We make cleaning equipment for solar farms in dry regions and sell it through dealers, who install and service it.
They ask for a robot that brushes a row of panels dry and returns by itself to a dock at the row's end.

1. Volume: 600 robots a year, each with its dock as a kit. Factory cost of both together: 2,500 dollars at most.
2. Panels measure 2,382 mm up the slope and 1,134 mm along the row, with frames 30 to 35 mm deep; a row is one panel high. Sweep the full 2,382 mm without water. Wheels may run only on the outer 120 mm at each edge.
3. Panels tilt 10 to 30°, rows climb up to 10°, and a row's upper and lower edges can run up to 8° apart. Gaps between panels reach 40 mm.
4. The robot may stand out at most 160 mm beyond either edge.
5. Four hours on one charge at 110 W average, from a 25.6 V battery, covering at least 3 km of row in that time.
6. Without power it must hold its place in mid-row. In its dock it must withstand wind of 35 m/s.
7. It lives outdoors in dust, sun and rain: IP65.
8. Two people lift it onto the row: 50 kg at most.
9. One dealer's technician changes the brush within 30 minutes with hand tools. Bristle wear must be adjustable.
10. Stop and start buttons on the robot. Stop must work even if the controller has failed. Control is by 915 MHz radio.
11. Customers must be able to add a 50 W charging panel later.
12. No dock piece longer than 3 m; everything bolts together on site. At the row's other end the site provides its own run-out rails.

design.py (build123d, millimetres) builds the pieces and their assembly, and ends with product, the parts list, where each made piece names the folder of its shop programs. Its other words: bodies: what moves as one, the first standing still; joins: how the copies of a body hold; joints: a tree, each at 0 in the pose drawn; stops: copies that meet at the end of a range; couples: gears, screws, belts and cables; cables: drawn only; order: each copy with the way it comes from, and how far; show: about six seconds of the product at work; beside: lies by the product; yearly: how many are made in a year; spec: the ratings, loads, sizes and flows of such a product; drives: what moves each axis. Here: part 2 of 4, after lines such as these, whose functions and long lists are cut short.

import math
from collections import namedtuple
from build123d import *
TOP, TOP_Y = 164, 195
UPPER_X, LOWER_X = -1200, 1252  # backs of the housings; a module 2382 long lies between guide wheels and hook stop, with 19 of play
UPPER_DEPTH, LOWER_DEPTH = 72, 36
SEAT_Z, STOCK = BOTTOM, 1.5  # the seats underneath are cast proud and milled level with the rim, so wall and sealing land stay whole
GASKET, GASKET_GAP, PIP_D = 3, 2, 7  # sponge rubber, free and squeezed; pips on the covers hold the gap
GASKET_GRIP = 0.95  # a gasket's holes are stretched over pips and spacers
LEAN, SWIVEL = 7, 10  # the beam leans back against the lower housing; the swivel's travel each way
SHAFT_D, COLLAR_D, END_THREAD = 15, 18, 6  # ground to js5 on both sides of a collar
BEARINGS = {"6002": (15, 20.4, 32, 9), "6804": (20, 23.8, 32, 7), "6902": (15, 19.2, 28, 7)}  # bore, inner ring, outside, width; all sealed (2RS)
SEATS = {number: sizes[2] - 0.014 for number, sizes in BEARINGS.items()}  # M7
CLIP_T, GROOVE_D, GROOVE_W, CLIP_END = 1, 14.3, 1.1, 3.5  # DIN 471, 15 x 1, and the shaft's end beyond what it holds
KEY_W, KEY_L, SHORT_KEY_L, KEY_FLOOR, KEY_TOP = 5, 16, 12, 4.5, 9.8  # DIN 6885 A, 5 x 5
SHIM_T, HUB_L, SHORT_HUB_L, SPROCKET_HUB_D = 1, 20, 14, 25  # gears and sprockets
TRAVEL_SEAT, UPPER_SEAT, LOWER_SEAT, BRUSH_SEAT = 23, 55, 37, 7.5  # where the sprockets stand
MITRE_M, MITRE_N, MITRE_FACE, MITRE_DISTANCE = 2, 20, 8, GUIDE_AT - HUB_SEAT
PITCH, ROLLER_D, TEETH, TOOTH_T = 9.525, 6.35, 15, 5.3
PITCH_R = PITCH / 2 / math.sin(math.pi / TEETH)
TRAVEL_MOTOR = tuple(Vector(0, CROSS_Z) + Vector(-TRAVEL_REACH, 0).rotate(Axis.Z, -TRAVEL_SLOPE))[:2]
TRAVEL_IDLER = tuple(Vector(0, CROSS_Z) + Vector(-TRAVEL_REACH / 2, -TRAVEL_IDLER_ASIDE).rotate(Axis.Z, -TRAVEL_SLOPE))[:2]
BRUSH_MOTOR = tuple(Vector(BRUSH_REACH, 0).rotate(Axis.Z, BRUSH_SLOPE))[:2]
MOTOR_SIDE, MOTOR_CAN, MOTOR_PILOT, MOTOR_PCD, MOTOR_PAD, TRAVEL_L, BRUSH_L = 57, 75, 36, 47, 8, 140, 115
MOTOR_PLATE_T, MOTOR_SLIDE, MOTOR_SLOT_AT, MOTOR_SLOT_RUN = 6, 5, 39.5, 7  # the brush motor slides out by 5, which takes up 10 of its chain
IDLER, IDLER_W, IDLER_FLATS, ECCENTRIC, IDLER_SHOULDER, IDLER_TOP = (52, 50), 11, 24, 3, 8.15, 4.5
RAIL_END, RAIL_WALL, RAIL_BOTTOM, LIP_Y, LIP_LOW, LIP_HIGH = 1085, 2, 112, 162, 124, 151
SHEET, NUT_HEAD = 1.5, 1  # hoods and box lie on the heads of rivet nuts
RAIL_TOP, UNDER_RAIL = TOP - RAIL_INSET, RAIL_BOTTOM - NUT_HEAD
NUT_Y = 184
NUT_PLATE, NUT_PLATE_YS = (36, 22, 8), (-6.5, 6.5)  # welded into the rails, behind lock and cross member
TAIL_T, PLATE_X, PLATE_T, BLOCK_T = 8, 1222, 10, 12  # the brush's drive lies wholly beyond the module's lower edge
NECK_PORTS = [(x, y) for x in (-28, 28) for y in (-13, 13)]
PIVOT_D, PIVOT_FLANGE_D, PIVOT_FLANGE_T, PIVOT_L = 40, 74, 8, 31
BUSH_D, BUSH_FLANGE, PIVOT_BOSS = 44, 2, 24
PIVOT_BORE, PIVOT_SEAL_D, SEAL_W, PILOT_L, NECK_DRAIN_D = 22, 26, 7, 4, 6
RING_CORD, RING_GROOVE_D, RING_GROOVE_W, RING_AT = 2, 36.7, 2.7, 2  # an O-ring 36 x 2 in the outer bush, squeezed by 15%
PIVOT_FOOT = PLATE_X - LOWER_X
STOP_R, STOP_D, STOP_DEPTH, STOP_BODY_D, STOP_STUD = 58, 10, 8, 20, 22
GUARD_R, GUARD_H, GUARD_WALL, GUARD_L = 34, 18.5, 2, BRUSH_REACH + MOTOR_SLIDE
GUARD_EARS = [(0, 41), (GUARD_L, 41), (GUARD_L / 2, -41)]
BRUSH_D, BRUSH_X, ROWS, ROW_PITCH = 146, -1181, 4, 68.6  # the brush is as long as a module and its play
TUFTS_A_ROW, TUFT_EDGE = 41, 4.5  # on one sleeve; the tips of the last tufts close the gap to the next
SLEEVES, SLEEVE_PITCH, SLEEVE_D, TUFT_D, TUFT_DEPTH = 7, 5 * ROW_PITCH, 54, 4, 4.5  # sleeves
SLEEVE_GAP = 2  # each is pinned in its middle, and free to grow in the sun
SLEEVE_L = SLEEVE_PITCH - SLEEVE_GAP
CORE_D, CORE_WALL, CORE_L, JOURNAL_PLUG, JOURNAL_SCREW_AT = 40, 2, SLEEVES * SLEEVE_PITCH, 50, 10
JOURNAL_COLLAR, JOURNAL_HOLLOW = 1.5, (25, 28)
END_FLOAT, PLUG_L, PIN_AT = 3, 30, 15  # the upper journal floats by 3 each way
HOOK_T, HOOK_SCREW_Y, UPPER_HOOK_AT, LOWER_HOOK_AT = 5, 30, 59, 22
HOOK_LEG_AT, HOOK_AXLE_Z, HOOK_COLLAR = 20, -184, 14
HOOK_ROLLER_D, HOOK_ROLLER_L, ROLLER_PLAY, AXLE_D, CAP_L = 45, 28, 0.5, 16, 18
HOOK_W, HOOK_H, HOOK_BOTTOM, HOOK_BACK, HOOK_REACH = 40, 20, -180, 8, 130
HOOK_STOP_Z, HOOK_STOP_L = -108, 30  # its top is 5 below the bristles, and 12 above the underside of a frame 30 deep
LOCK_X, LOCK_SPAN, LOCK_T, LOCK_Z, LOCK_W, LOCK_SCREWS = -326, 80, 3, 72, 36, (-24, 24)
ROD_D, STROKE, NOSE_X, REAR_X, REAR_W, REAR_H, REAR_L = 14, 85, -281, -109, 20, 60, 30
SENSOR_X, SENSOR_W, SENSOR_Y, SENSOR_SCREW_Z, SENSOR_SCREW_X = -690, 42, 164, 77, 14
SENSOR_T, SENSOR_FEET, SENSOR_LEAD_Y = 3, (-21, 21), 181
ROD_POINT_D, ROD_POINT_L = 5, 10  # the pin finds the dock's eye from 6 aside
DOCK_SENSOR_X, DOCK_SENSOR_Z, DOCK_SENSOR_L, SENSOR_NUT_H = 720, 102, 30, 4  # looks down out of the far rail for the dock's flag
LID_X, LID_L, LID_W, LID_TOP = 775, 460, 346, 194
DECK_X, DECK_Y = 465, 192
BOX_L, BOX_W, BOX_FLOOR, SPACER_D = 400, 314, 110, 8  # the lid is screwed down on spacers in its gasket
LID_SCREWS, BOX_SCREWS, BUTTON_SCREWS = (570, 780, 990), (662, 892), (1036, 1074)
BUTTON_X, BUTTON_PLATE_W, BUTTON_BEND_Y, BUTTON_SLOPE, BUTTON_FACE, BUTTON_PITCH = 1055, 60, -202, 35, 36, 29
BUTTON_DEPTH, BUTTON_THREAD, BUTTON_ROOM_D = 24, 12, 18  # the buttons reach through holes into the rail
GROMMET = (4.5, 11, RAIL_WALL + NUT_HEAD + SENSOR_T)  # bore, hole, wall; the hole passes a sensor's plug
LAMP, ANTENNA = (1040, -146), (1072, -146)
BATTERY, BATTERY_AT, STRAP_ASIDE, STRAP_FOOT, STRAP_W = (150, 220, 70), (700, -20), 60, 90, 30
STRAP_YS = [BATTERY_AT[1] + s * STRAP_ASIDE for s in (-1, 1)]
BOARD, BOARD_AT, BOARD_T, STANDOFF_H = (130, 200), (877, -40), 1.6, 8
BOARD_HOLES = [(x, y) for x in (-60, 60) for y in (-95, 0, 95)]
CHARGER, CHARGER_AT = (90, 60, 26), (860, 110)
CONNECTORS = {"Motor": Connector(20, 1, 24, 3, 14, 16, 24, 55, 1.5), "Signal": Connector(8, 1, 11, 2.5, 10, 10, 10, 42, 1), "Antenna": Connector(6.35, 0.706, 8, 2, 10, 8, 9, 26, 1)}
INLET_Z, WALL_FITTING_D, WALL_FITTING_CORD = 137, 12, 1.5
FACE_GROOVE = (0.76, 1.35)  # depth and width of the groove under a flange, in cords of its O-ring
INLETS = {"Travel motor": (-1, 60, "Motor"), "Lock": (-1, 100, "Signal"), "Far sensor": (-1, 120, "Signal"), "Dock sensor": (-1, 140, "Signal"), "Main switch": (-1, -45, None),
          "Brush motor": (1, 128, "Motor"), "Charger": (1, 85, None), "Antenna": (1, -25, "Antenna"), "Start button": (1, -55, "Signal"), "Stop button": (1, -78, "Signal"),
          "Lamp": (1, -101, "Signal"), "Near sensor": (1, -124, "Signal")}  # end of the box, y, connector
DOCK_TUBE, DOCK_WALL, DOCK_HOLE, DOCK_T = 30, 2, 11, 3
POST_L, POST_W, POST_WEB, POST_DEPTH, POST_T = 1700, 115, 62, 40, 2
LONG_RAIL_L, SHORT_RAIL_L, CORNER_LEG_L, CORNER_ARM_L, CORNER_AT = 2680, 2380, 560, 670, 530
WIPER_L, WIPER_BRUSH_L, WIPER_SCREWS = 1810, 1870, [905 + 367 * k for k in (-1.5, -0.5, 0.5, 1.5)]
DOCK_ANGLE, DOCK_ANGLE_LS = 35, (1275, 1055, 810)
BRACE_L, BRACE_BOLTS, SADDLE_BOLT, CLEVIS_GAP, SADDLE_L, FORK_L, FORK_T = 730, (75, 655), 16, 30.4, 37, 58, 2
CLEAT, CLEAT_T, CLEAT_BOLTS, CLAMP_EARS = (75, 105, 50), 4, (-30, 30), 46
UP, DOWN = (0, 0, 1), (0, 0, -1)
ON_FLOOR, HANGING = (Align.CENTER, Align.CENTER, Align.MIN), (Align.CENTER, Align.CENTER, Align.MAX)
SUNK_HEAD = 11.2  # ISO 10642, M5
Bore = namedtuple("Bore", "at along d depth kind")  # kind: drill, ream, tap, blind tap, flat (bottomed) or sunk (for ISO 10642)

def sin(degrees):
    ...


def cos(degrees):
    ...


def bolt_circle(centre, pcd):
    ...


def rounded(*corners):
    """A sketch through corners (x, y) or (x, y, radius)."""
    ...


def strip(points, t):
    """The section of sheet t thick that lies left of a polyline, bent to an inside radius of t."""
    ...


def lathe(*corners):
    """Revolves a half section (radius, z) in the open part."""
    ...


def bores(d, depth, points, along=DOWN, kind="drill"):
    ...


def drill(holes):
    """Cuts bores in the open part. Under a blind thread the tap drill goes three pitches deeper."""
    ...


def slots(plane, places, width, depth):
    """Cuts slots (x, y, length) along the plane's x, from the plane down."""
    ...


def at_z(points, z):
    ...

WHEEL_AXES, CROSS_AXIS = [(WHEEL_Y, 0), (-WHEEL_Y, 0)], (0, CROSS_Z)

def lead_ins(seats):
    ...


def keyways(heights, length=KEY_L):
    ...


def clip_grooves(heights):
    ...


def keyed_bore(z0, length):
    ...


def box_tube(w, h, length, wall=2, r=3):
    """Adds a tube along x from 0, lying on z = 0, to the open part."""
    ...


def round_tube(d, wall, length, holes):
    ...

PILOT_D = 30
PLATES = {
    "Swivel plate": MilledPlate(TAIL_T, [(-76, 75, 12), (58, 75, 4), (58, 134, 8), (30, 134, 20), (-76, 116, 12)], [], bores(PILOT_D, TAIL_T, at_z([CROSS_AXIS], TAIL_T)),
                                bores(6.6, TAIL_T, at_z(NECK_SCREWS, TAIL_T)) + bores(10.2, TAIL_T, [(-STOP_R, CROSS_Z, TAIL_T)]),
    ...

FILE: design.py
def plate_blank(plate):
    with BuildPart() as blank:
        extrude(rounded(*plate.outline), amount=plate.t, dir=UP)
        for window in plate.windows:
            extrude(rounded(*window), amount=plate.t, dir=UP, mode=Mode.SUBTRACT)
    return blank.part


def milled_plate(plate):
    with BuildPart() as part:
        add(plate_blank(plate))
        drill([*plate.seats, *plate.holes])
        lead_ins(plate.seats)
        if plate.slots:
            middles, run, width = plate.slots
            slots(Plane((0, 0, plate.t), (0, 1, 0), UP), [(y, -x, run + width) for x, y in middles], width, plate.t)
    return part.part


def make_swivel_plate():
    """Lies between neck and pivot, and carries the stop post and the brush plate."""
    return milled_plate(PLATES["Swivel plate"])


def make_bearing_block():
    return milled_plate(PLATES["Bearing block"])


def make_brush_plate():
    """With brush, motor, chain and guard it is one unit, which comes off downward."""
    return milled_plate(PLATES["Brush plate"])


def make_motor_plate():
    """Slides on the brush plate along the chain; its two screws are reached past the motor."""
    return milled_plate(PLATES["Motor plate"])


def make_bearing_plate():
    """Stands on three pillars in the upper housing. It ties the three shafts and the idler together 12 beyond the chain, and so takes the chain's pull."""
    return milled_plate(PLATES["Bearing plate"])


STOP_SHOULDER = LOWER_X - PLATE_X - 2
STOP_END = STOP_SHOULDER + STOP_DEPTH


def make_stop_post():
    r, body = STOP_D / 2, STOP_BODY_D / 2
    with BuildPart() as post:
        lathe((0, -STOP_STUD), (4, -STOP_STUD), (5, 1 - STOP_STUD), (5, 0), (body, 0), (body, STOP_SHOULDER), (r, STOP_SHOULDER), (r, STOP_END - 0.5), (r - 0.5, STOP_END), (0, STOP_END))
    return post.part


PIVOT_HOLES = bores(6.6, PIVOT_FLANGE_T, at_z(NECK_PORTS, PIVOT_FOOT), UP)
PIVOT_CLIP = PIVOT_BOSS + BUSH_FLANGE + 0.2  # DIN 471, 40 x 1.75
PIVOT_GROOVE_D, PIVOT_GROOVE_W, PIVOT_BEARING = 37.5, 1.85, PIVOT_L - 10
PIVOT_GROOVES = [(PIVOT_CLIP + PIVOT_GROOVE_W / 2, PIVOT_GROOVE_W, PIVOT_GROOVE_D), (RING_AT, RING_GROOVE_W, RING_GROOVE_D)]


def make_pivot():
    """A lip seal in its pilot and an O-ring on its journal shut the lower housing."""
    r, seat, flange, pilot, foot = PIVOT_D / 2 - 0.02, SEATS["6002"] / 2, PIVOT_FOOT + PIVOT_FLANGE_T, PILOT_D / 2 - 0.02, PIVOT_FOOT - PILOT_L
    seal, bore = PIVOT_SEAL_D / 2, PIVOT_BORE / 2
    with BuildPart() as pivot:
        lathe((seal + 0.5, foot), (pilot - 0.5, foot), (pilot, foot + 0.5), (pilot, PIVOT_FOOT), (PIVOT_FLANGE_D / 2, PIVOT_FOOT), (PIVOT_FLANGE_D / 2, flange),
              (24.5, flange), (24.5, -BUSH_FLANGE), (r, -BUSH_FLANGE), (r, PIVOT_L - 0.8), (r - 0.8, PIVOT_L), (seat + 0.5, PIVOT_L), (seat, PIVOT_L - 0.5),
              (seat, PIVOT_BEARING), (bore, PIVOT_BEARING), (bore, foot + SEAL_W), (seal, foot + SEAL_W), (seal, foot + 1))
        with BuildSketch(Plane.XZ):
            for middle, width, d in PIVOT_GROOVES:
                with Locations((d / 2, middle)):
                    Rectangle(3, width, align=(Align.MIN, Align.CENTER))
        revolve(axis=Axis.Z, mode=Mode.SUBTRACT)
        drill(PIVOT_HOLES)
    return pivot.part


def guard_body(inset):
    with BuildPart() as body:
        with BuildSketch(), Locations((GUARD_L / 2, 0)):
            SlotCenterToCenter(GUARD_L, 2 * (GUARD_R - inset))
        extrude(amount=GUARD_H - inset, taper=2)
        fillet(body.edges().group_by(Axis.Z)[-1], 4 - inset)
    return body.part


def make_chain_guard():
    with BuildPart() as guard:
        with BuildSketch():
            for x, y in GUARD_EARS:
                with Locations((x, y - math.copysign(6, y))):
                    SlotCenterToCenter(12, 13, 90)
        extrude(amount=2.5)
        add(guard_body(0))
        add(guard_body(GUARD_WALL), mode=Mode.SUBTRACT)
        drill(bores(4.5, 2.5, at_z(GUARD_EARS, 0), UP))
    return guard.part


# ---- Brush
# To change the brush: with the robot off its row and its hooks off, take off the far lower wheel, unplug the brush motor, and take out the two screws
# of the bearing block and the two of the brush plate. The unit drops straight down, and the sleeves slide off over the upper journal.
def radial(r, angle, z):
    return Plane((r * cos(angle), r * sin(angle), z), z_dir=(cos(angle), sin(angle), 0))


def inward(planes, d, depth, kind="drill"):
    return [Bore(tuple(p.origin), tuple(-p.z_dir), d, depth, kind) for p in planes]


def between_rows(z):
    """The angle on a sleeve that lies midway between two rows. They wind to the left, and carry the dust toward the lower edge."""
    return 360 / ROWS * (SLEEVE_L / 2 - z) / ROW_PITCH


TUFT_PITCH = (SLEEVE_L - 2 * TUFT_EDGE) / (TUFTS_A_ROW - 1)
TUFT_PLANES = [radial(SLEEVE_D / 2, between_rows(z) + 360 / ROWS * (row + 0.5), z)
               for z in [TUFT_EDGE + k * TUFT_PITCH for k in range(TUFTS_A_ROW)] for row in range(ROWS)]
ACCESS_AT = JOURNAL_SCREW_AT - SLEEVE_GAP / 2
ACCESS_ANGLE = between_rows(ACCESS_AT)
JOURNAL_SCREWS = [radial(CORE_D / 2, ACCESS_ANGLE, JOURNAL_SCREW_AT), radial(CORE_D / 2, -ACCESS_ANGLE, CORE_L - JOURNAL_SCREW_AT)]
CORE_HOLES = inward(JOURNAL_SCREWS, 5.5, CORE_WALL + 1) + inward([radial(CORE_D / 2, 0, SLEEVE_PITCH * (k + 0.5)) for k in range(SLEEVES)], 5, CORE_D)
SLEEVE_WALL = (SLEEVE_D - CORE_D - 0.8) / 2
SLEEVE_HOLES = (inward(TUFT_PLANES, TUFT_D, TUFT_DEPTH) + inward([radial(SLEEVE_D / 2, 0, SLEEVE_L / 2)], 5, SLEEVE_D)
                + inward([radial(SLEEVE_D / 2, ACCESS_ANGLE, ACCESS_AT)], 11, SLEEVE_WALL + 2))


def make_brush_core():
    return round_tube(CORE_D, CORE_WALL, CORE_L, CORE_HOLES)


def make_brush_sleeve():
    return round_tube(SLEEVE_D, SLEEVE_WALL, SLEEVE_L, SLEEVE_HOLES)


def make_tufts():
    root = TUFT_D / 2 + 0.04  # squeezed in its hole
    with BuildPart() as tuft:
        lathe((0, -TUFT_DEPTH), (root, -TUFT_DEPTH), (root, 0), (6, (BRUSH_D - SLEEVE_D) / 2), (0, (BRUSH_D - SLEEVE_D) / 2))
    return Part(Compound([tuft.solid().moved(p.location) for p in TUFT_PLANES]).wrapped)


PLUG_R, SLIDING_R = CORE_D / 2 - CORE_WALL - 0.05, BEARINGS["6804"][0] / 2 - 0.015  # the plugs are bonded in the core with retaining compound
JOURNAL_TAP = inward([radial(PLUG_R, -ACCESS_ANGLE, -JOURNAL_SCREW_AT)], 5, 12, "blind tap")
JOURNAL_HOLES = JOURNAL_TAP + bores(*JOURNAL_HOLLOW, [(0, 0, -JOURNAL_PLUG)], UP)
UPPER_SHOULDER, LOWER_SHOULDER = BRUSH_X - UPPER_X - BLOCK_T - END_FLOAT, PLATE_X - BRUSH_X - CORE_L
UPPER_JOURNAL_END = BRUSH_X - UPPER_X - END_FLOAT
JOURNAL_SEAT = LOWER_SHOULDER + BRUSH_SEAT
LOWER_JOURNAL_END = JOURNAL_SEAT + SHORT_HUB_L + CLIP_END


def journal_line(shoulder, number):
    """The plug in the core, its collar, which flings the dust off the bearing's seal, and the shoulder for the inner ring."""
    r = BEARINGS[number][1] / 2 - 0.3
    return [(0, -JOURNAL_PLUG), (PLUG_R - 1, -JOURNAL_PLUG), (PLUG_R, 1 - JOURNAL_PLUG), (PLUG_R, 0), (CORE_D / 2, 0), (CORE_D / 2, JOURNAL_COLLAR), (r, JOURNAL_COLLAR), (r, shoulder)]


def make_upper_journal():
    """Slides in its bearing."""
    r, end = SLIDING_R, UPPER_JOURNAL_END
    with BuildPart() as journal:
        lathe(*journal_line(UPPER_SHOULDER, "6804"), (r, UPPER_SHOULDER), (r, end - 0.8), (r - 0.8, end), (0, end))
        drill(JOURNAL_HOLES)
    return journal.part


def make_lower_journal():
    seat, r, end = JOURNAL_SEAT, SHAFT_D / 2, LOWER_JOURNAL_END
    with BuildPart() as journal:
        lathe(*journal_line(LOWER_SHOULDER, "6804"), (10, LOWER_SHOULDER), (10, seat - 0.5), (9.5, seat), (r, seat), (r, end - 0.5), (r - 0.5, end), (0, end))
        clip_grooves([seat + SHORT_HUB_L])
        keyways([seat + SHORT_HUB_L / 2], SHORT_KEY_L)
        drill(JOURNAL_HOLES)
    return journal.part


# ---- Hooks, in the housings' axes
def make_upper_hook():
    end, wide = UPPER_DEPTH - 2, HOOK_SCREW_Y + 12
    with BuildPart() as hook:
        extrude(Plane((-wide, 0, 0), (0, 1, 0), (1, 0, 0)) * strip([(HOOK_AXLE_Z - 16, HOOK_LEG_AT), (SEAT_Z, HOOK_LEG_AT), (SEAT_Z, end)], HOOK_T), amount=2 * wide)
        extrude(rounded((-wide, 0), (-wide, SEAT_Z - 30), (-16, HOOK_AXLE_Z - 16, 8), (16, HOOK_AXLE_Z - 16, 8), (wide, SEAT_Z - 30), (wide, 0)), amount=end, dir=UP, mode=Mode.INTERSECT)
        drill(bores(6.6, HOOK_T, [(s * HOOK_SCREW_Y, SEAT_Z, UPPER_HOOK_AT) for s in (1, -1)], (0, -1, 0)) + bores(10.5, HOOK_T, [(0, HOOK_AXLE_Z, HOOK_LEG_AT)], UP))
    return hook.part


AXLE_END, AXLE_STUD = HOOK_COLLAR + 2 * HOOK_ROLLER_L + 3 * ROLLER_PLAY, 20
AXLE_HOLES = bores(8, 15, [(0, 0, AXLE_END)], DOWN, "blind tap")


def make_roller_axle():
    r = AXLE_D / 2
    with BuildPart() as axle:
        lathe((0, -AXLE_STUD), (4, -AXLE_STUD), (5, 1 - AXLE_STUD), (5, 0), (12, 0), (12, HOOK_COLLAR), (r, HOOK_COLLAR), (r, AXLE_END - 0.5), (r - 0.5, AXLE_END), (0, AXLE_END))
        drill(AXLE_HOLES)
    return axle.part


def make_hook_roller():
    r, bore = HOOK_ROLLER_D / 2, AXLE_D / 2 + 0.15
    with BuildPart() as roller:
        lathe((bore, 0), (r - 3, 0), (r, 3), (r, HOOK_ROLLER_L - 3), (r - 3, HOOK_ROLLER_L), (bore, HOOK_ROLLER_L))
    return roller.part


def make_axle_cap():
    with BuildPart() as cap:
        lathe((4.25, 0), (12, 0), (12, CAP_L - 1), (11, CAP_L), (4.25, CAP_L))
    return cap.part


HOOK_LEG_L = SEAT_Z - HOOK_T - HOOK_BOTTOM


def make_hook_plate():
    with BuildPart() as plate:
        with BuildSketch():
            with Locations((0, -13)):
                RectangleRounded(2 * HOOK_SCREW_Y + 24, 50, 5)
            with Locations((HOOK_SCREW_Y, 0), (-HOOK_SCREW_Y, 0)):
                Circle(3.3, mode=Mode.SUBTRACT)
        extrude(amount=HOOK_T)
    return plate.part


def mitred_tube(length):
    with BuildPart() as tube:
        box_tube(HOOK_W, HOOK_H, length, 1.5)
        split(bisect_by=Plane((0, 0, 0), z_dir=(1, 0, -1)))
    return tube.part


def make_hook_leg():
    return mitred_tube(HOOK_LEG_L)


def make_hook_arm():
    return mitred_tube(HOOK_REACH)


def make_hook_stop():
    """Meets the frame's edge when the robot rides up. Open at both ends, so that no water stands in it."""
    with BuildPart() as stop:
        box_tube(HOOK_W, HOOK_H, HOOK_STOP_L, 1.5)
    return stop.part


# ---- Lock bracket, with z = 0 flat on the far rail's underside, actuator bracket, with z = 0 at its foot, and sensor brackets, with z = 0 on the heads of rivet nuts
LOCK_DROP, LOCK_BOLTS, REAR_BOLTS = RAIL_BOTTOM - LOCK_Z, [(x, y) for x in LOCK_SCREWS for y in NUT_PLATE_YS], [(REAR_L / 2 + y, 0) for y in NUT_PLATE_YS]
LOCK_BORES = bores(ROD_D + 2, LOCK_SPAN, [(-LOCK_SPAN / 2, 0, -LOCK_DROP)], (1, 0, 0), "ream")


def lock_bracket_blank():
    half, end = LOCK_SPAN / 2, -LOCK_DROP - LOCK_W / 2
    with BuildPart() as bracket:
        extrude(Plane.XZ * strip([(half, end), (half, 0), (-half, 0), (-half, end)], LOCK_T), amount=LOCK_W / 2, both=True)
        fillet(bracket.edges().filter_by(Axis.X).group_by(Axis.Z)[0], 12)
        drill(bores(5.5, LOCK_T, at_z(LOCK_BOLTS, 0)))
    return bracket.part


def make_lock_bracket():
    with BuildPart() as bracket:
        add(lock_bracket_blank())
        drill(LOCK_BORES)
    return bracket.part


REAR_HOLES = (bores(5.5, 2, at_z(REAR_BOLTS, REAR_H)) + bores(10, 2, at_z(REAR_BOLTS, 0), UP)
              + bores(6.6, 2, [(REAR_L / 2, REAR_W / 2, REAR_H - LOCK_DROP)], (0, -1, 0)) + bores(11, 2, [(REAR_L / 2, -REAR_W / 2, REAR_H - LOCK_DROP)], (0, 1, 0)))


def make_actuator_bracket():
    with BuildPart() as bracket:
        box_tube(REAR_W, REAR_H, REAR_L)
        drill(REAR_HOLES)
    return bracket.part


def make_sensor_bracket():
    back, end, wide = SENSOR_Y - SENSOR_T, SENSOR_SCREW_Z - 9 - UNDER_RAIL, 31
    with BuildPart() as bracket:
        extrude(Plane.YZ * strip([(NUT_Y + 10, 0), (back, 0), (back, end)], SENSOR_T), amount=wide, both=True)
        extrude(Plane.XZ * rounded((wide, 1), (-wide, 1), (-wide, -8), (-SENSOR_W / 2, end, 2), (SENSOR_W / 2, end, 2), (wide, -8)), amount=NUT_Y + 10, dir=(0, 1, 0), mode=Mode.INTERSECT)
        drill(bores(5.5, SENSOR_T, [(x, NUT_Y, 0) for x in SENSOR_FEET]) + bores(GROMMET[1], SENSOR_T, [(0, SENSOR_LEAD_Y, 0)])
              + bores(4.5, SENSOR_T, [(s * SENSOR_SCREW_X, back, SENSOR_SCREW_Z - UNDER_RAIL) for s in (1, -1)], (0, 1, 0)))
    return bracket.part


# ---- Control box, about the middle of its lid and at the robot's heights
LID_FOOT, INSIDE_Z = TOP + GASKET_GAP, BOX_FLOOR + SHEET
STRAP_STUDS = [(BATTERY_AT[0] + s * STRAP_FOOT, y) for y in STRAP_YS for s in (1, -1)]
CHARGER_STUDS = [(CHARGER_AT[0] + s * (CHARGER[0] / 2 + 7), CHARGER_AT[1]) for s in (1, -1)]
BOARD_POSTS = [(BOARD_AT[0] + x, BOARD_AT[1] + y) for x, y in BOARD_HOLES]


def on_box(points, z):
    return [(x - LID_X, y, z) for x, y in points]


def both_rails(xs):
    return [(x, s * NUT_Y) for x in xs for s in (1, -1)]


STANDOFF_HOLES = bores(4.2, SHEET, on_box(BOARD_POSTS, INSIDE_Z), kind="ream")


def slab(x0, x1, y0, y1, z0, z1, mode=Mode.ADD):
    with Locations(((x0 + x1) / 2, (y0 + y1) / 2, (z0 + z1) / 2)):
        Box(abs(x1 - x0), abs(y1 - y0), abs(z1 - z0), mode=mode)


def make_control_box():
    """A folded tray whose corners are sealed; its end flanges are the decks, and its side flanges lie on the rails."""
    x, y, t, bend, under = BOX_L / 2, BOX_W / 2, SHEET, 2 * SHEET, TOP - SHEET
    x0, x1 = DECK_X - LID_X, RAIL_END - LID_X
    with BuildPart() as box:
        extrude(Plane.YZ * strip([(-DECK_Y, under), (-y, under), (-y, BOX_FLOOR), (y, BOX_FLOOR), (y, under), (DECK_Y, under)], t), amount=x - bend, both=True)
        extrude(Plane.XZ * strip([(x0, under), (-x, under), (-x, BOX_FLOOR), (x, BOX_FLOOR), (x, under), (x1, under)], t), amount=y - bend, both=True)
        for s in (1, -1):
            slab(-LID_L / 2, x1, s * (y + bend), s * DECK_Y, under, TOP)
            slab(x0, -x - bend, 0, s * (y + bend - 0.4), under, TOP)
            slab(x + bend, x1, 0, s * (y + bend - 0.4), under, TOP)
            for end in (1, -1):  # the end walls reach into the corners
                slab(end * x, end * (x - t), 0, s * (y - t), BOX_FLOOR + bend + t, under - bend)
                slab(0, end * (x - t - 0.4), s * y, s * (y - t), BOX_FLOOR + bend + t, under - bend)
        with Locations(*on_box(both_rails(BOX_SCREWS), under)):
            Cylinder(13, t, align=ON_FLOOR)
        drill(bores(5.5, t, on_box(both_rails(LID_SCREWS + BOX_SCREWS) + [(p, -NUT_Y) for p in BUTTON_SCREWS], TOP))
              + bores(12.2, t, on_box([LAMP, ANTENNA], TOP))
              + bores(5, t, on_box(STRAP_STUDS + CHARGER_STUDS, INSIDE_Z)) + STANDOFF_HOLES
              + [Bore((end * x, at, INLET_Z), (-end, 0, 0), round(CONNECTORS[kind].thread if kind else WALL_FITTING_D, 1) + 0.2, t, "drill") for end, at, kind in INLETS.values()])
    return box.part


def lid_notches(z, depth, hole):
    """Lid and gasket leave the box's own screws free."""
    with BuildSketch(Plane.XY.offset(z)) as notches, Locations(*[(x - LID_X, y + math.copysign(6, y)) for x, y in both_rails(BOX_SCREWS)]):
        SlotCenterToCenter(12, 11.5, 90)
    extrude(notches.sketch, amount=depth, mode=Mode.SUBTRACT)
    drill(bores(hole, depth, on_box(both_rails(LID_SCREWS), z), UP))


def make_lid():
    x, y, t, bend, flange = LID_L / 2, LID_W / 2, SHEET, 2 * SHEET, LID_FOOT + SHEET
    with BuildPart() as lid:
        extrude(Plane.YZ * strip([(DECK_Y, flange), (y, flange), (y, LID_TOP), (-y, LID_TOP), (-y, flange), (-DECK_Y, flange)], t), amount=x - bend, both=True)
        extrude(Plane.XZ * strip([(x, LID_FOOT), (x, LID_TOP), (-x, LID_TOP), (-x, LID_FOOT)], t), amount=y - bend, both=True)
        for s in (1, -1):
            for end in (1, -1):  # the walls reach into the corners
                slab(end * x, end * (x - t), 0, s * (y - t), LID_FOOT, LID_TOP - bend - t)
                slab(0, end * (x - t - 0.4), s * y, s * (y - t), flange + bend, LID_TOP - bend - t)
        lid_notches(LID_FOOT, t, 5.5)
    return lid.part


def make_lid_gasket():
    with BuildPart() as gasket:
        with BuildSketch():
            RectangleRounded(LID_L + 5, 2 * DECK_Y - 1, 3)
            RectangleRounded(LID_L - 24, LID_W - 20, 6, mode=Mode.SUBTRACT)
        extrude(amount=GASKET)
        lid_notches(0, GASKET, SPACER_D * GASKET_GRIP)
    return gasket.part


def make_battery_strap():
    """Holds the battery down on its pad; the tongue hooks over the battery's end."""
    x, top, end, tongue = BATTERY[0] / 2 + 2, GASKET_GAP + BATTERY[2], STRAP_FOOT + 9, BATTERY[1] / 2 - STRAP_ASIDE + 1
    with BuildPart() as strap:
        extrude(Plane.XZ * strip([(-end, 0), (-x, 0), (-x, top), (x, top), (x, 0), (end, 0)], SHEET), amount=STRAP_W / 2, both=True)
        extrude(Plane.YZ * strip([(0, top), (tongue, top), (tongue, top - 15)], SHEET), amount=STRAP_W / 2, both=True)
        drill(bores(5.5, SHEET, [(s * STRAP_FOOT, 0, SHEET) for s in (1, -1)]))
    return strap.part


def make_controller_board():
    with BuildPart() as board:
        with BuildSketch():
            Rectangle(*BOARD)
            with Locations(*BOARD_HOLES):
                Circle(1.6, mode=Mode.SUBTRACT)
        extrude(amount=BOARD_T)
    return board.part


BUTTON_SLOPE_PLANE = Plane((0, BUTTON_BEND_Y, TOP), (1, 0, 0), (0, -sin(BUTTON_SLOPE), cos(BUTTON_SLOPE)))
BUTTON_PLANES = [BUTTON_SLOPE_PLANE.shift_origin(BUTTON_SLOPE_PLANE.from_local_coords((s * BUTTON_PITCH / 2, -BUTTON_FACE / 2 - 1, 0))).offset(SHEET) for s in (-1, 1)]
BUTTON_ROOMS = [Bore(tuple(p.origin + Vector(BUTTON_X, 0)), tuple(-p.z_dir), BUTTON_ROOM_D, BUTTON_DEPTH + 2, "flat") for p in BUTTON_PLANES]


def make_button_plate():
    tip = (BUTTON_BEND_Y - BUTTON_FACE * cos(BUTTON_SLOPE), TOP - BUTTON_FACE * sin(BUTTON_SLOPE))
    with BuildPart() as plate:
        extrude(Plane.YZ * strip([tip, (BUTTON_BEND_Y, TOP), (LAMP[1] + 16, TOP)], SHEET), amount=BUTTON_PLATE_W / 2, both=True)
        ends = plate.edges().filter_by(lambda e: abs(e.length - SHEET) < 0.01).group_by(lambda e: e.center().Y > BUTTON_BEND_Y)
        fillet(ends[0] + ends[1], 3)
        drill(bores(5.5, SHEET, [(x - BUTTON_X, -NUT_Y, TOP) for x in BUTTON_SCREWS], UP) + bores(12.2, SHEET, [(x - BUTTON_X, y, TOP) for x, y in (LAMP, ANTENNA)], UP)
              + [Bore(tuple(p.origin), tuple(-p.z_dir), 16.2, SHEET, "drill") for p in BUTTON_PLANES])
    return plate.part


# ---- Dock. Tubes lie along x on z = 0
def row_of_three(middle):
    return [middle - 25, middle, middle + 25]


def downward(xs, d=DOCK_HOLE):
    return bores(d, DOCK_TUBE, [(x, 0, DOCK_TUBE) for x in xs])


def across(xs, d=DOCK_HOLE):
    return bores(d, DOCK_TUBE, [(x, -DOCK_TUBE / 2, DOCK_TUBE / 2) for x in xs], (0, 1, 0))


DockTube = namedtuple("DockTube", "length holes slots", defaults=((), ()))  # slots: (middle, length), across

DOCK_TUBES = {
    "Long dock rail": DockTube(LONG_RAIL_L, downward([190, 204, *row_of_three(LONG_RAIL_L / 2 + 172), 2000, 2044, LONG_RAIL_L - 204, LONG_RAIL_L - 190])
                               + across(row_of_three(LONG_RAIL_L / 2 + 22))),
    "Short dock rail": DockTube(SHORT_RAIL_L, downward([x for k in (-1, 0, 1) for x in row_of_three(SHORT_RAIL_L / 2 + 795 * k)]) + across(row_of_three(2178)),
                                [(40, 26), (SHORT_RAIL_L - 40, 26)]),
    "Corner leg": DockTube(CORNER_LEG_L, bores(7, DOCK_WALL, [(CORNER_AT, 0, DOCK_TUBE)]), [(65, 80), (168, 80)]),
    "Corner arm": DockTube(CORNER_ARM_L),
    "Wiper tube": DockTube(WIPER_L, across(WIPER_SCREWS, d=7)),
    "Brace": DockTube(BRACE_L, downward([*row_of_three(BRACE_BOLTS[0]), BRACE_BOLTS[1]], d=9) + across([SADDLE_BOLT, BRACE_L - 115], d=9))}


def dock_tube(tube):
    with BuildPart() as part:
        box_tube(DOCK_TUBE, DOCK_TUBE, tube.length, DOCK_WALL)
        drill(tube.holes)
        if tube.slots:
            slots(Plane.XZ.offset(DOCK_TUBE / 2), [(x, DOCK_TUBE / 2, length) for x, length in tube.slots], DOCK_HOLE, DOCK_TUBE)
    return part.part


def make_long_dock_rail():
    return dock_tube(DOCK_TUBES["Long dock rail"])


def make_short_dock_rail():
    return dock_tube(DOCK_TUBES["Short dock rail"])


def make_corner_leg():
    return dock_tube(DOCK_TUBES["Corner leg"])


def make_corner_arm():
    return dock_tube(DOCK_TUBES["Corner arm"])


def make_wiper_tube():
    return dock_tube(DOCK_TUBES["Wiper tube"])


def make_brace():
    return dock_tube(DOCK_TUBES["Brace"])


def clevis(length, eye, t):
    """Its back is on x = 0, and its ears point along x."""
    half = CLEVIS_GAP / 2 + t
    with BuildPart() as part:
        extrude(strip([(length, half), (0, half), (0, -half), (length, -half)], t), amount=DOCK_TUBE / 2, both=True)
        fillet(part.edges().filter_by(Axis.Y).group_by(Axis.X)[-1], 7)
        drill(bores(9, 2 * half, [(eye, -half, 0)], (0, 1, 0)))
    return part.part


def make_brace_saddle():
    return clevis(SADDLE_L, SADDLE_BOLT + 2 * DOCK_T, DOCK_T)


def make_brace_fork():
    return clevis(FORK_L, FORK_L - 13, FORK_T)


def make_dock_post():
    web, brim = POST_WEB / 2, POST_W / 2
    with BuildPart() as post:
        extrude(strip([(-brim, 0), (-web + POST_T, 0), (-web + POST_T, POST_DEPTH), (web - POST_T, POST_DEPTH), (web - POST_T, 0), (brim, 0)], POST_T), amount=POST_L, dir=UP)
        drill(bores(13, POST_T, [(0, POST_DEPTH, POST_L - 22 - 26 * k) for k in range(6)], (0, 1, 0)))
        slots(Plane((0, POST_DEPTH, 0), UP, (0, -1, 0)), [(POST_L - 525, 0, 30)], 13, POST_T)
    return post.part


def bent_angle(length, base, height, t):
    """Adds an angle along x from 0, heel on the x axis, base toward -y, to the open part."""
    extrude(Plane.YZ * strip([(-base, 0), (0, 0), (0, height)], t), amount=length, dir=(1, 0, 0))


def dock_angle(length, upright=False):
    """A hole and a slot in its base, or in its upright."""
    plane, y = (Plane.XZ.offset(DOCK_T), DOCK_ANGLE - 12) if upright else (Plane.XY.offset(DOCK_T), 12 - DOCK_ANGLE)
    with BuildPart() as angle:
        bent_angle(length, DOCK_ANGLE, DOCK_ANGLE, DOCK_T)
        drill(bores(10, DOCK_T, [plane.from_local_coords((length - 26, y))], -plane.z_dir))
        slots(plane, [(35, y, 42)], 10, DOCK_T)
    return angle.part


def make_long_dock_angle():
    return dock_angle(DOCK_ANGLE_LS[0])


def make_middle_dock_angle():
    return dock_angle(DOCK_ANGLE_LS[1], upright=True)


def make_short_dock_angle():
    return dock_angle(DOCK_ANGLE_LS[2])


def make_lock_tab():
    """The robot's lock pin goes through the eye in its point; standing on edge, it passes 5 under the far rail.
    The corner frames close the dock's end: they are set in their slots so that the robot stands against them with its pin before the eye."""
    with BuildPart() as tab:
        extrude(Plane.YZ * strip([(-35, 25), (-35, 0), (35, 0), (35, 25)], DOCK_T), amount=240, dir=(1, 0, 0))
        extrude(Plane.XZ * rounded((216, 25), (240, 2 * DOCK_T), (240, 25)), amount=35, both=True, mode=Mode.SUBTRACT)
        extrude(rounded((240, -29), (263, -29, 4), (292, 0, 12), (263, 29, 4), (240, 29)), amount=DOCK_T, dir=UP)
        drill(bores(DOCK_HOLE, DOCK_T, [(x, 0, DOCK_T) for x in row_of_three(39)]) + bores(ROD_D + 3, DOCK_T, [(263, 0, DOCK_T)]))
    return tab.part


def make_cleat():
    base, length, height = CLEAT
    with BuildPart() as cleat:
        bent_angle(length, base, height, CLEAT_T)
        drill(bores(13, CLEAT_T, [(length / 2 + 33 * k, -base / 2 - 4, CLEAT_T) for k in (-1, 0, 1)])
              + bores(DOCK_HOLE, CLEAT_T, [(length / 2 + x, 0, height - 18) for x in CLEAT_BOLTS], (0, -1, 0)))
    return cleat.part


def make_slotted_clip():
    with BuildPart() as clip:
        bent_angle(70, 32, 32, DOCK_T)
        drill(bores(9, DOCK_T, [(35, -22, DOCK_T)]))
        slots(Plane.XZ.offset(DOCK_T), [(35, 22, 50)], 9, DOCK_T)
    return clip.part


def make_sensor_flag():
    with BuildPart() as flag:
        extrude(strip([(36, 125), (0, 125), (0, 0), (105, 0), (105, 18)], DOCK_T), amount=70, dir=UP)
        slots(Plane.XZ.offset(DOCK_T - 125), [(23, 16, 18)], 7, DOCK_T)
    return flag.part


def make_tube_clamp():
    half, top = DOCK_TUBE / 2 + DOCK_T + 0.5, DOCK_TUBE
    with BuildPart() as clamp:
        extrude(Plane.XZ * strip([(-62, top), (-half, top), (-half, 0), (half, 0), (half, top), (62, top)], DOCK_T), amount=19, both=True)
        fillet(clamp.edges().filter_by(Axis.Z).filter_by(lambda e: abs(e.center().X) > 60), 5)
        drill(bores(9, DOCK_T, [(s * CLAMP_EARS, 0, top) for s in (1, -1)], UP))
    return clamp.part


HOOK_BOLT = (8, 180, 85, 12, 55)  # rod, shank, leg, bend radius, thread


def make_hook_bolt():
    d, shank, leg, radius, _ = HOOK_BOLT
    with BuildPart() as bolt:
        with BuildLine():
            FilletPolyline((shank, 0), (0, 0), (0, leg), radius=radius)
        with BuildSketch(Plane.YZ.offset(shank)):
            Circle(d / 2)
        sweep()
    return bolt.part


BRUSH_BACK = [(7, 36), (8, 33), (8, 26), (2, 26), (2, 33), (3, 36)]
HOLDER_HOLES = (bores(5.5, 2, [(x + (WIPER_BRUSH_L - WIPER_L) / 2, 0, DOCK_TUBE / 2) for x in WIPER_SCREWS], (0, 1, 0))
                + bores(8, 2, [(x, 0, DOCK_TUBE / 2) for x in (20, WIPER_BRUSH_L - 20)], (0, 1, 0)))


def holder_section():
    return rounded((0, 0), (2, 0), (2, 24, 1), (10, 24, 1), (10, 36), *BRUSH_BACK, (0, 36))


def make_wiper_holder():
    with BuildPart() as holder:
        extrude(Plane.YZ * holder_section(), amount=WIPER_BRUSH_L, dir=(1, 0, 0))
        drill(HOLDER_HOLES)
    return holder.part


# ---- Bought parts
def make_strip_brush():
    with BuildPart() as brush:
        extrude(Plane.YZ * rounded(*BRUSH_BACK[::-1], (16, 76), (4, 78)), amount=WIPER_BRUSH_L, dir=(1, 0, 0))
    return brush.part


def make_tape_roll():
    with BuildPart() as roll:
        lathe((38, 0), (52, 0), (52, 41), (38, 41))
    return roll.part


def seams(sheet, length, width, floor, rim):
    """Sealant in the four corners of a folded box."""
    x, y, bead = length / 2, width / 2, 7
    with BuildPart() as sealant:
        slab(-x, x, -y, y, floor, rim)
        fillet(sealant.edges().filter_by(lambda e: abs(e.center().Z - rim) > SHEET), 2 * SHEET)
        slab(-LID_L / 2, LID_L / 2, -y - bead, y + bead, rim, rim + math.copysign(SHEET, floor - rim))
        slab(bead - x, x - bead, -width, width, floor, rim, Mode.SUBTRACT)
        slab(-length, length, bead - y, y - bead, floor, rim, Mode.SUBTRACT)
        add(sheet, mode=Mode.SUBTRACT)
    return sealant.part


def make_box_seams():
    return seams(make_control_box(), BOX_L, BOX_W, BOX_FLOOR, TOP)


def make_lid_seams():
    return seams(make_lid(), LID_L, LID_W, LID_TOP, LID_FOOT)


def grommet(bore, hole, wall):
    r, flange = hole / 2, hole / 2 + 1.5
    with BuildPart() as part:
        lathe((bore / 2, -1.2), (flange, -1.2, 0.8), (flange, 0), (r, 0), (r, wall), (flange, wall), (flange, wall + 1.2, 0.8), (bore / 2, wall + 1.2))
    return part.part


def make_screw(name):
    kind, size = name.split(" M")
    d, length = map(int, size.split("x"))
    head, high = {"ISO4762": ({4: 7, 5: 8.5, 6: 10}.get(d), d), "ISO7045": {3: (5.6, 2.4), 4: (8, 3.1), 5: (9.5, 3.7), 6: (12, 4.6)}.get(d),
                  "ISO4017": {5: (8, 3.5), 6: (10, 4), 8: (13, 5.3), 10: (16, 6.4)}.get(d), "ISO10642": (SUNK_HEAD, 0)}[kind]
    with BuildPart() as screw:
        Cylinder(d / 2, length, align=HANGING)
        if kind == "ISO4017":
            with BuildSketch():
                RegularPolygon(head / 2, 6, major_radius=False)
            extrude(amount=high)
        elif kind == "ISO10642":
            Cone(d / 2, head / 2, (head - d) / 2, align=HANGING)
        else:
            lathe((0, 0), (head / 2, 0), (head / 2, high, 0.6 * high if kind == "ISO7045" else 0.4), (0, high))
        with BuildSketch(Plane.XY.offset(high)):
            if kind == "ISO7045":
                Rectangle(d, d / 5)
                Rectangle(d / 5, d)
            else:
                RegularPolygon((0.3 if kind == "ISO10642" else 0.4) * d, 6, major_radius=False)
        if kind != "ISO4017":
            extrude(amount=-0.45 * d, mode=Mode.SUBTRACT)
    return screw.part


def hexagon_nut(d, flats, high, collar=0):
    with BuildPart() as nut:
        with BuildSketch():
            RegularPolygon(flats / 2, 6, major_radius=False)
        extrude(amount=high)
        Cylinder(0.47 * flats, high + collar, align=ON_FLOOR)
        Cylinder(d / 2, high + collar, align=ON_FLOOR, mode=Mode.SUBTRACT)
    return nut.part


def make_nut(name):
    kind, d = name.split(" M")
    flats, high, collar = {4: (7, 3.2, 1.8), 5: (8, 4.7, 1.5), 6: (10, 5.2, 1.8), 8: (13, 6.8, 2.4), 10: (16, 8.4, 3)}[int(d)]
    return hexagon_nut(int(d), flats, high, collar * (kind == "ISO10511"))


def ring(bore, outside, high):
    with BuildPart() as part:
        lathe((bore / 2, 0), (outside / 2, 0), (outside / 2, high), (bore / 2, high))
    return part.part


def pin(d, length):
    with BuildPart() as part:
        Cylinder(d / 2, length, align=ON_FLOOR)
        chamfer(part.edges().filter_by(GeomType.CIRCLE), d / 10)
    return part.part


def make_spring_pin(d, length):
    with BuildPart() as part:
        Cylinder(d / 2, length)
        chamfer(part.edges().filter_by(GeomType.CIRCLE), d / 8)
        Cylinder(0.3 * d, length, mode=Mode.SUBTRACT)
        Box(d / 8, d, length, align=(Align.CENTER, Align.MAX, Align.CENTER), mode=Mode.SUBTRACT)
    return part.part


def make_inner_ring(number):
    bore, inner, _, width = BEARINGS[number]
    return ring(bore, inner, width)


def make_outer_ring(number):
    _, inner, outside, width = BEARINGS[number]
    race, r = outside / 2 - (inner - BEARINGS[number][0]) / 2, inner / 2 + 0.1
    with BuildPart() as part:
        lathe((r, 0.3), (race, 0.3), (race, 0), (outside / 2, 0), (outside / 2, width), (race, width), (race, width - 0.3), (r, width - 0.3))
    return part.part


def make_circlip(groove, t, back, lug):
    with BuildPart() as clip:
        with BuildSketch():
            with Locations((0, 0.2 * back)):
                Circle(groove / 2 + 0.8 * back)
            Rectangle(2.6 * lug, groove / 2 + 0.9 * lug, align=(Align.CENTER, Align.MAX))
            Circle(groove / 2 + lug, mode=Mode.INTERSECT)
            Circle(groove / 2, mode=Mode.SUBTRACT)
            Rectangle(0.8 * lug, groove, align=(Align.CENTER, Align.MAX), mode=Mode.SUBTRACT)
        extrude(amount=t)
    return clip.part


def shaft_seal(outside_d):
    """Its back, with the dust lip, is at z = 0."""
    r, outside = SHAFT_D / 2, outside_d / 2
    with BuildPart() as seal:
        lathe((r, 0), (outside, 0), (outside, SEAL_W), (outside - 1.5, SEAL_W), (outside - 1.5, 2), (r + 2.5, 2), (r + 2.5, 6.5), (r + 1.5, 6.5), (r, 5), (r + 1.5, 2), (r, 0.5))
    return seal.part


def make_swivel_ring():
    with BuildPart() as o_ring:
        Torus((RING_GROOVE_D + PIVOT_D) / 4, RING_CORD / 2)
    return o_ring.part


def make_key(length):
    with BuildPart() as key:
        with BuildSketch(Plane((KEY_FLOOR, 0, 0), UP, (1, 0, 0))):
            SlotOverall(length, KEY_W)
        extrude(amount=KEY_W)
    return key.part


def flanged_bush(bore, outside, length, flange, t):
    r = bore / 2 + 0.04
    with BuildPart() as bush:
        lathe((r, t), (flange / 2, t), (flange / 2, 0), (outside / 2, 0), (outside / 2, 0.5 - length), (outside / 2 - 0.4, -length), (r, -length))
    return bush.part


def clip_bush(bore, hole, wall, flange, t):
    """Slit, with a barb that springs out behind the wall."""
    r, outside, end = bore / 2 + 0.1, hole / 2, -wall - 2.2
    with BuildPart() as bush:
        lathe((r, t), (flange / 2, t), (flange / 2, 0), (outside, 0), (outside, -wall - 0.2), (outside + 0.4, -wall - 0.2), (outside - 0.3, end), (r, end))
        Box(flange, 3, 4 * (wall + t), align=(Align.MIN, Align.CENTER, Align.CENTER), mode=Mode.SUBTRACT)
    return bush.part


def make_standoff():
    with BuildPart() as standoff:
        lathe((0, 0), (2.14, 0), (2.14, SHEET), (2.05, SHEET), (2.05, STANDOFF_H), (1.5, STANDOFF_H), (1.5, STANDOFF_H - 4), (0, STANDOFF_H - 4))
    return standoff.part


def make_battery_pad():
    with BuildPart() as pad:
        Box(BATTERY[0] - 10, 20, GASKET)
    return pad.part


def make_rivet_nut():
    """As set, with its bulge behind the wall."""
    with BuildPart() as nut:
        lathe((2.8, NUT_HEAD), (5, NUT_HEAD), (5, 0), (3.5, 0), (3.5, -RAIL_WALL), (4.7, -RAIL_WALL, 0.6), (4.7, -3.4, 0.6), (3.5, -3.4), (3.5, -9), (3.1, -9.4), (2.5, -9.4), (2.5, -3.5), (2.8, -3.5))
    return nut.part


def sprocket_teeth():
    """Adds a toothed disc from z = 0, with a gap toward +x, to the open part."""
    seat, tip = ROLLER_D / 2 + 0.15, PITCH_R + 1.9
    lathe((0, 0), (PITCH_R - 2, 0), (tip, 1), (tip, TOOTH_T - 1), (PITCH_R - 2, TOOTH_T), (0, TOOTH_T))
    with BuildSketch() as gaps, PolarLocations(PITCH_R, TEETH):
        Circle(seat)
        Polygon((-1.3, -3.05), (2.4, -4.7), (2.4, 4.7), (-1.3, 3.05), align=None)
    extrude(gaps.sketch, amount=TOOTH_T, mode=Mode.SUBTRACT)


def make_sprocket(length):
    with BuildPart() as sprocket:
        sprocket_teeth()
        Cylinder(SPROCKET_HUB_D / 2, length, align=ON_FLOOR)
        keyed_bore(0, length)
    return sprocket.part


def make_idler_wheel():
    with BuildPart() as idler:
        sprocket_teeth()
        with Locations((0, 0, TOOTH_T / 2)):
            Cylinder(17.5, IDLER_W - 1)
            Cylinder(11.6, IDLER_W, mode=Mode.SUBTRACT)
    return idler.part


def chain_course(wheels, phase):
    """The pins of a chain that runs round wheels (centre, 1 anticlockwise or -1), and the angle of a tooth gap on each. The first has one at phase."""
    runs = []
    for (a, sa), (b, sb) in zip(wheels, wheels[1:] + wheels[:1]):
        gap = Vector(b) - Vector(a)
        heading = math.degrees(math.atan2(gap.Y, gap.X) - math.asin((sb - sa) * PITCH_R / gap.length))
        ends = [Vector(c) + Vector(PITCH_R, 0).rotate(Axis.Z, heading - 90 * s) for c, s in ((a, sa), (b, sb))]
        runs.append((heading, *ends))
    step, pins, gaps = 360 / TEETH, [], []
    ahead = (wheels[0][1] * (phase - runs[-1][0]) + 90) % step / step  # pitches to the next pin
    for (centre, sense), (before, _, _), (after, start, end) in zip(wheels, runs[-1:] + runs, runs):
        wrap, straight = sense * (after - before) % 360 / step, (end - start).length / PITCH
        gaps.append(before + sense * (ahead * step - 90))
        while ahead < wrap:
            pins.append(Vector(centre) + Vector(PITCH_R, 0).rotate(Axis.Z, before + sense * (ahead * step - 90)))
            ahead += 1
        ahead -= wrap
        while ahead < straight:
            pins.append(start + (end - start) * (ahead / straight))
            ahead += 1
        ahead -= straight
    return pins[:len(pins) // 2 * 2], gaps


def roller_chain(pins):
    with BuildPart() as inner:
        with BuildSketch():
            SlotCenterToCenter(PITCH, 8.26)
        extrude(amount=4.26, both=True)
        Box(3 * PITCH, 9, 5.72, mode=Mode.SUBTRACT)
        with GridLocations(PITCH, 0, 2, 1):
            Cylinder(ROLLER_D / 2, 5.72)
            Cylinder(1.75, 9, mode=Mode.SUBTRACT)
    with BuildPart() as outer:
        with BuildSketch(Plane.XY.offset(4.32), Plane.XY.offset(-5.37)):
            SlotCenterToCenter(PITCH, 8.26)
        extrude(amount=1.05)
        with GridLocations(PITCH, 0, 2, 1):
            Cylinder(1.64, 13.5)
    links = [Location((p + q) / 2, (0, 0, math.degrees(math.atan2(q.Y - p.Y, q.X - p.X)))) for p, q in zip(pins, pins[1:] + pins[:1])]
    return Part(Compound([(inner, outer)[k % 2].solid().moved(place) for k, place in enumerate(links)]).wrapped)


WHEEL_CHAIN = [(CROSS_AXIS, 1), (WHEEL_AXES[1], 1), (WHEEL_AXES[0], 1), (IDLER, -1)]
CHAINS = {"Upper wheel chain": chain_course(WHEEL_CHAIN, 90), "Lower wheel chain": chain_course(WHEEL_CHAIN, 90 - LEAN),
          "Travel chain": chain_course([(CROSS_AXIS, 1), (TRAVEL_MOTOR, 1), (TRAVEL_IDLER, -1)], 90), "Brush chain": chain_course([((0, 0), 1), (BRUSH_MOTOR, 1)], 90)}


def make_mitre_gear():
    """Back at z = 0, the pitch cone's apex at MITRE_DISTANCE, a tooth gap toward +x."""
    r = MITRE_M * MITRE_N / 2
    apex, cone = Vector(0, 0, MITRE_DISTANCE), r / sin(45)  # on a mitre, the back cone is as long as the pitch cone
    base = cone * cos(20)

    def flank(up, side):
        angle = math.acos(min(base / (cone + up), 1))
        half = (math.pi * MITRE_M / 4 + 0.1) / cone + math.tan(angle) - angle - (math.tan(math.radians(20)) - math.radians(20))
        out = (cone + up) * math.cos(half) - cone
        return Vector(r + out * cos(45), side * (cone + up) * math.sin(half), MITRE_DISTANCE - r + out * sin(45))

    heights = [MITRE_M * k for k in (-1.25, -0.8, -0.4, 0, 0.4, 0.8, 1.2)]
    gap = [flank(h, 1) for h in heights] + [flank(h, -1) for h in heights[::-1]]
    tip, toe = (r + MITRE_M * cos(45), MITRE_DISTANCE - r + MITRE_M * sin(45)), 1 - MITRE_FACE / cone
    toe_r, toe_z = tip[0] * toe, MITRE_DISTANCE + (tip[1] - MITRE_DISTANCE) * toe
    with BuildPart() as gear:
        lathe((0, 0), (15, 0), (15, tip[1] - tip[0] + 15), tip, (toe_r, toe_z), (toe_r - toe_z + HUB_L, HUB_L), (0, HUB_L))
        cutter = Solid.make_loft([Wire.make_polygon([apex + (p - apex) * k for p in gap]) for k in (1.05, 0.64)], ruled=True)
        with PolarLocations(0, MITRE_N):
            add(cutter, mode=Mode.SUBTRACT)
        keyed_bore(0, HUB_L)
    return gear.part


MOTOR_HOLES = at_z(bolt_circle((0, 0), MOTOR_PCD), 0)


def gear_motor(length):
    with BuildPart() as case:
        Cylinder(MOTOR_SIDE / 2 - 0.5, length - MOTOR_CAN, align=HANGING)
        Cylinder(MOTOR_PILOT / 2, 3, align=ON_FLOOR)
        with BuildSketch(Plane.XY.offset(MOTOR_CAN - length)) as square:
            Rectangle(MOTOR_SIDE, MOTOR_SIDE)
            chamfer(square.vertices(), 6)
        extrude(amount=-MOTOR_CAN)
        chamfer(case.edges().group_by(Axis.Z)[0], 1.5)
        drill(bores(5, 12, MOTOR_HOLES) + bores(18.2, 15, [(0, 0, 3)]))
    return case.part


TRAVEL_MOTOR_SEAT, BRUSH_MOTOR_SEAT = TRAVEL_SEAT + TOOTH_T - HUB_L, MOTOR_PLATE_T + BRUSH_SEAT
TRAVEL_SHAFT_END = TRAVEL_MOTOR_SEAT + HUB_L - 0.5


def add_motor_shaft(seat, end):
    r = SHAFT_D / 2
    lathe((0, -12), (9, -12), (9, seat), (r, seat), (r, end - 0.5), (r - 0.5, end), (0, end))


def make_travel_motor_shaft():
    with BuildPart() as shaft:
        add_motor_shaft(TRAVEL_MOTOR_SEAT, TRAVEL_SHAFT_END)
        keyways([TRAVEL_MOTOR_SEAT + HUB_L / 2])
        drill(bores(END_THREAD, 16, [(0, 0, TRAVEL_SHAFT_END)]))
    return shaft.part


def make_brush_motor_shaft():
    with BuildPart() as shaft:
        add_motor_shaft(BRUSH_MOTOR_SEAT, BRUSH_MOTOR_SEAT + SHORT_HUB_L + CLIP_END)
        clip_grooves([BRUSH_MOTOR_SEAT + SHORT_HUB_L])
        keyways([BRUSH_MOTOR_SEAT + SHORT_HUB_L / 2], SHORT_KEY_L)
    return shaft.part


# The lock's actuator lies along x with its nose at 0
GEARBOX_AT, ACTUATOR_L, ROD_OUT = 120, REAR_X - NOSE_X, 15


def make_actuator_case():
    with BuildPart() as case:
        with BuildSketch(Plane.YZ.offset(10)):
            RectangleRounded(28, 30, 6)
            with GridLocations(28, 11, 2, 2):
                Rectangle(2, 3, mode=Mode.SUBTRACT)
            Circle(ROD_D / 2 + 0.1, mode=Mode.SUBTRACT)
        extrude(amount=GEARBOX_AT - 10)
        with BuildSketch(Plane.YZ.offset(GEARBOX_AT)), Locations((-27.5, 0)):
            Circle(14)
        extrude(amount=-63)
    return case.part


def make_actuator_nose():
    with BuildPart() as nose:
        with BuildSketch(Plane.YZ):
            RectangleRounded(30, 32, 6)
            Circle(ROD_D / 2 + 0.1, mode=Mode.SUBTRACT)
        extrude(amount=10)
    return nose.part


def make_actuator_gearbox():
    with BuildPart() as gearbox:
        with BuildSketch(Plane.YZ.offset(GEARBOX_AT)), Locations((-13.5, 0)):
            SlotCenterToCenter(27, 35)
        extrude(amount=32)
        fillet(gearbox.edges().group_by(Axis.X)[-1], 4)
        with BuildSketch(Plane.YZ.offset(GEARBOX_AT)):
            Circle(10)
        extrude(amount=ACTUATOR_L - GEARBOX_AT)
        drill(bores(6, 12, [(ACTUATOR_L, 0, 0)], (-1, 0, 0)))
    return gearbox.part


def make_actuator_rod():
    r = ROD_D / 2
    with BuildPart() as rod:
        revolve(rounded((-ROD_OUT, 0), (GEARBOX_AT, 0), (GEARBOX_AT, r), (ROD_POINT_L - ROD_OUT, r), (-ROD_OUT, ROD_POINT_D / 2)), Axis.X)
    return rod.part


def make_dock_sensor():
    with BuildPart() as sensor:
        lathe((0, 0), (5.2, 0), (5.2, 4), (6, 4), (6, DOCK_SENSOR_L), (0, DOCK_SENSOR_L))
    return sensor.part


def make_edge_sensor():
    with BuildPart() as sensor:
        extrude(Plane.YZ * rounded((0, 9), (20, 9), (20, -24), (32, -30, 4), (32, -56, 3), (0, -56, 3)), amount=SENSOR_W / 2, both=True)
        drill(bores(4.5, 20, [(s * SENSOR_SCREW_X, 0, 0) for s in (1, -1)], (0, 1, 0)) + bores(12, 1, [(x, 16, -56) for x in (-8, 8)], UP) + bores(4, 1, [(0, 20, -14)], (0, -1, 0)))
    return sensor.part


def make_antenna():
    with BuildPart() as antenna:
        lathe((0, 0), (6.5, 0), (6.5, 182), (7.5, 182), (7.5, 192, 2), (0, 192))
    return antenna.part


def make_antenna_base():
    with BuildPart() as base:
        lathe((0, -12), (6, -12), (6, 0), (11, 0), (11, 19), (8, 20), (8, 23), (0, 23))
    return base.part


def make_lamp_base():
    with BuildPart() as base:
        lathe((0, -12), (6, -12), (6, 0), (15, 0), (15, 11), (0, 11))
    return base.part


def make_lamp_dome():
    with BuildPart() as dome:
        lathe((0, 0), (14, 0), (14, 17, 12), (0, 17))
    return dome.part


def make_button_body():
    with BuildPart() as body:
        lathe((0, -BUTTON_DEPTH), (7.2, -BUTTON_DEPTH), (7.2, -BUTTON_THREAD), (8, -BUTTON_THREAD), (8, 0), (11, 0), (11, 1), (9.5, 2.5), (6.1, 2.5), (6.1, -1.5), (0, -1.5))
    return body.part


def make_button():
    with BuildPart() as button:
        lathe((0, 0), (6, 0), (6, 3, 0.5), (0, 3))
    return button.part


def face_groove(bore, cord, plane):
    """Cuts the groove for an O-ring into the open part's flange."""
    with BuildSketch(plane) as groove:
        Circle(bore / 2 + FACE_GROOVE[1] * cord)
        Circle(bore / 2, mode=Mode.SUBTRACT)
    extrude(groove.sketch, amount=FACE_GROOVE[0] * cord, mode=Mode.SUBTRACT)


def face_ring(bore, cord):
    with BuildPart() as o_ring, Locations((0, 0, FACE_GROOVE[0] * cord / 2)):
        Torus((bore + cord) / 2, cord / 2)
    return o_ring.part


INSIDE_WALL = Plane((0, 0, -SHEET), (1, 0, 0), DOWN)
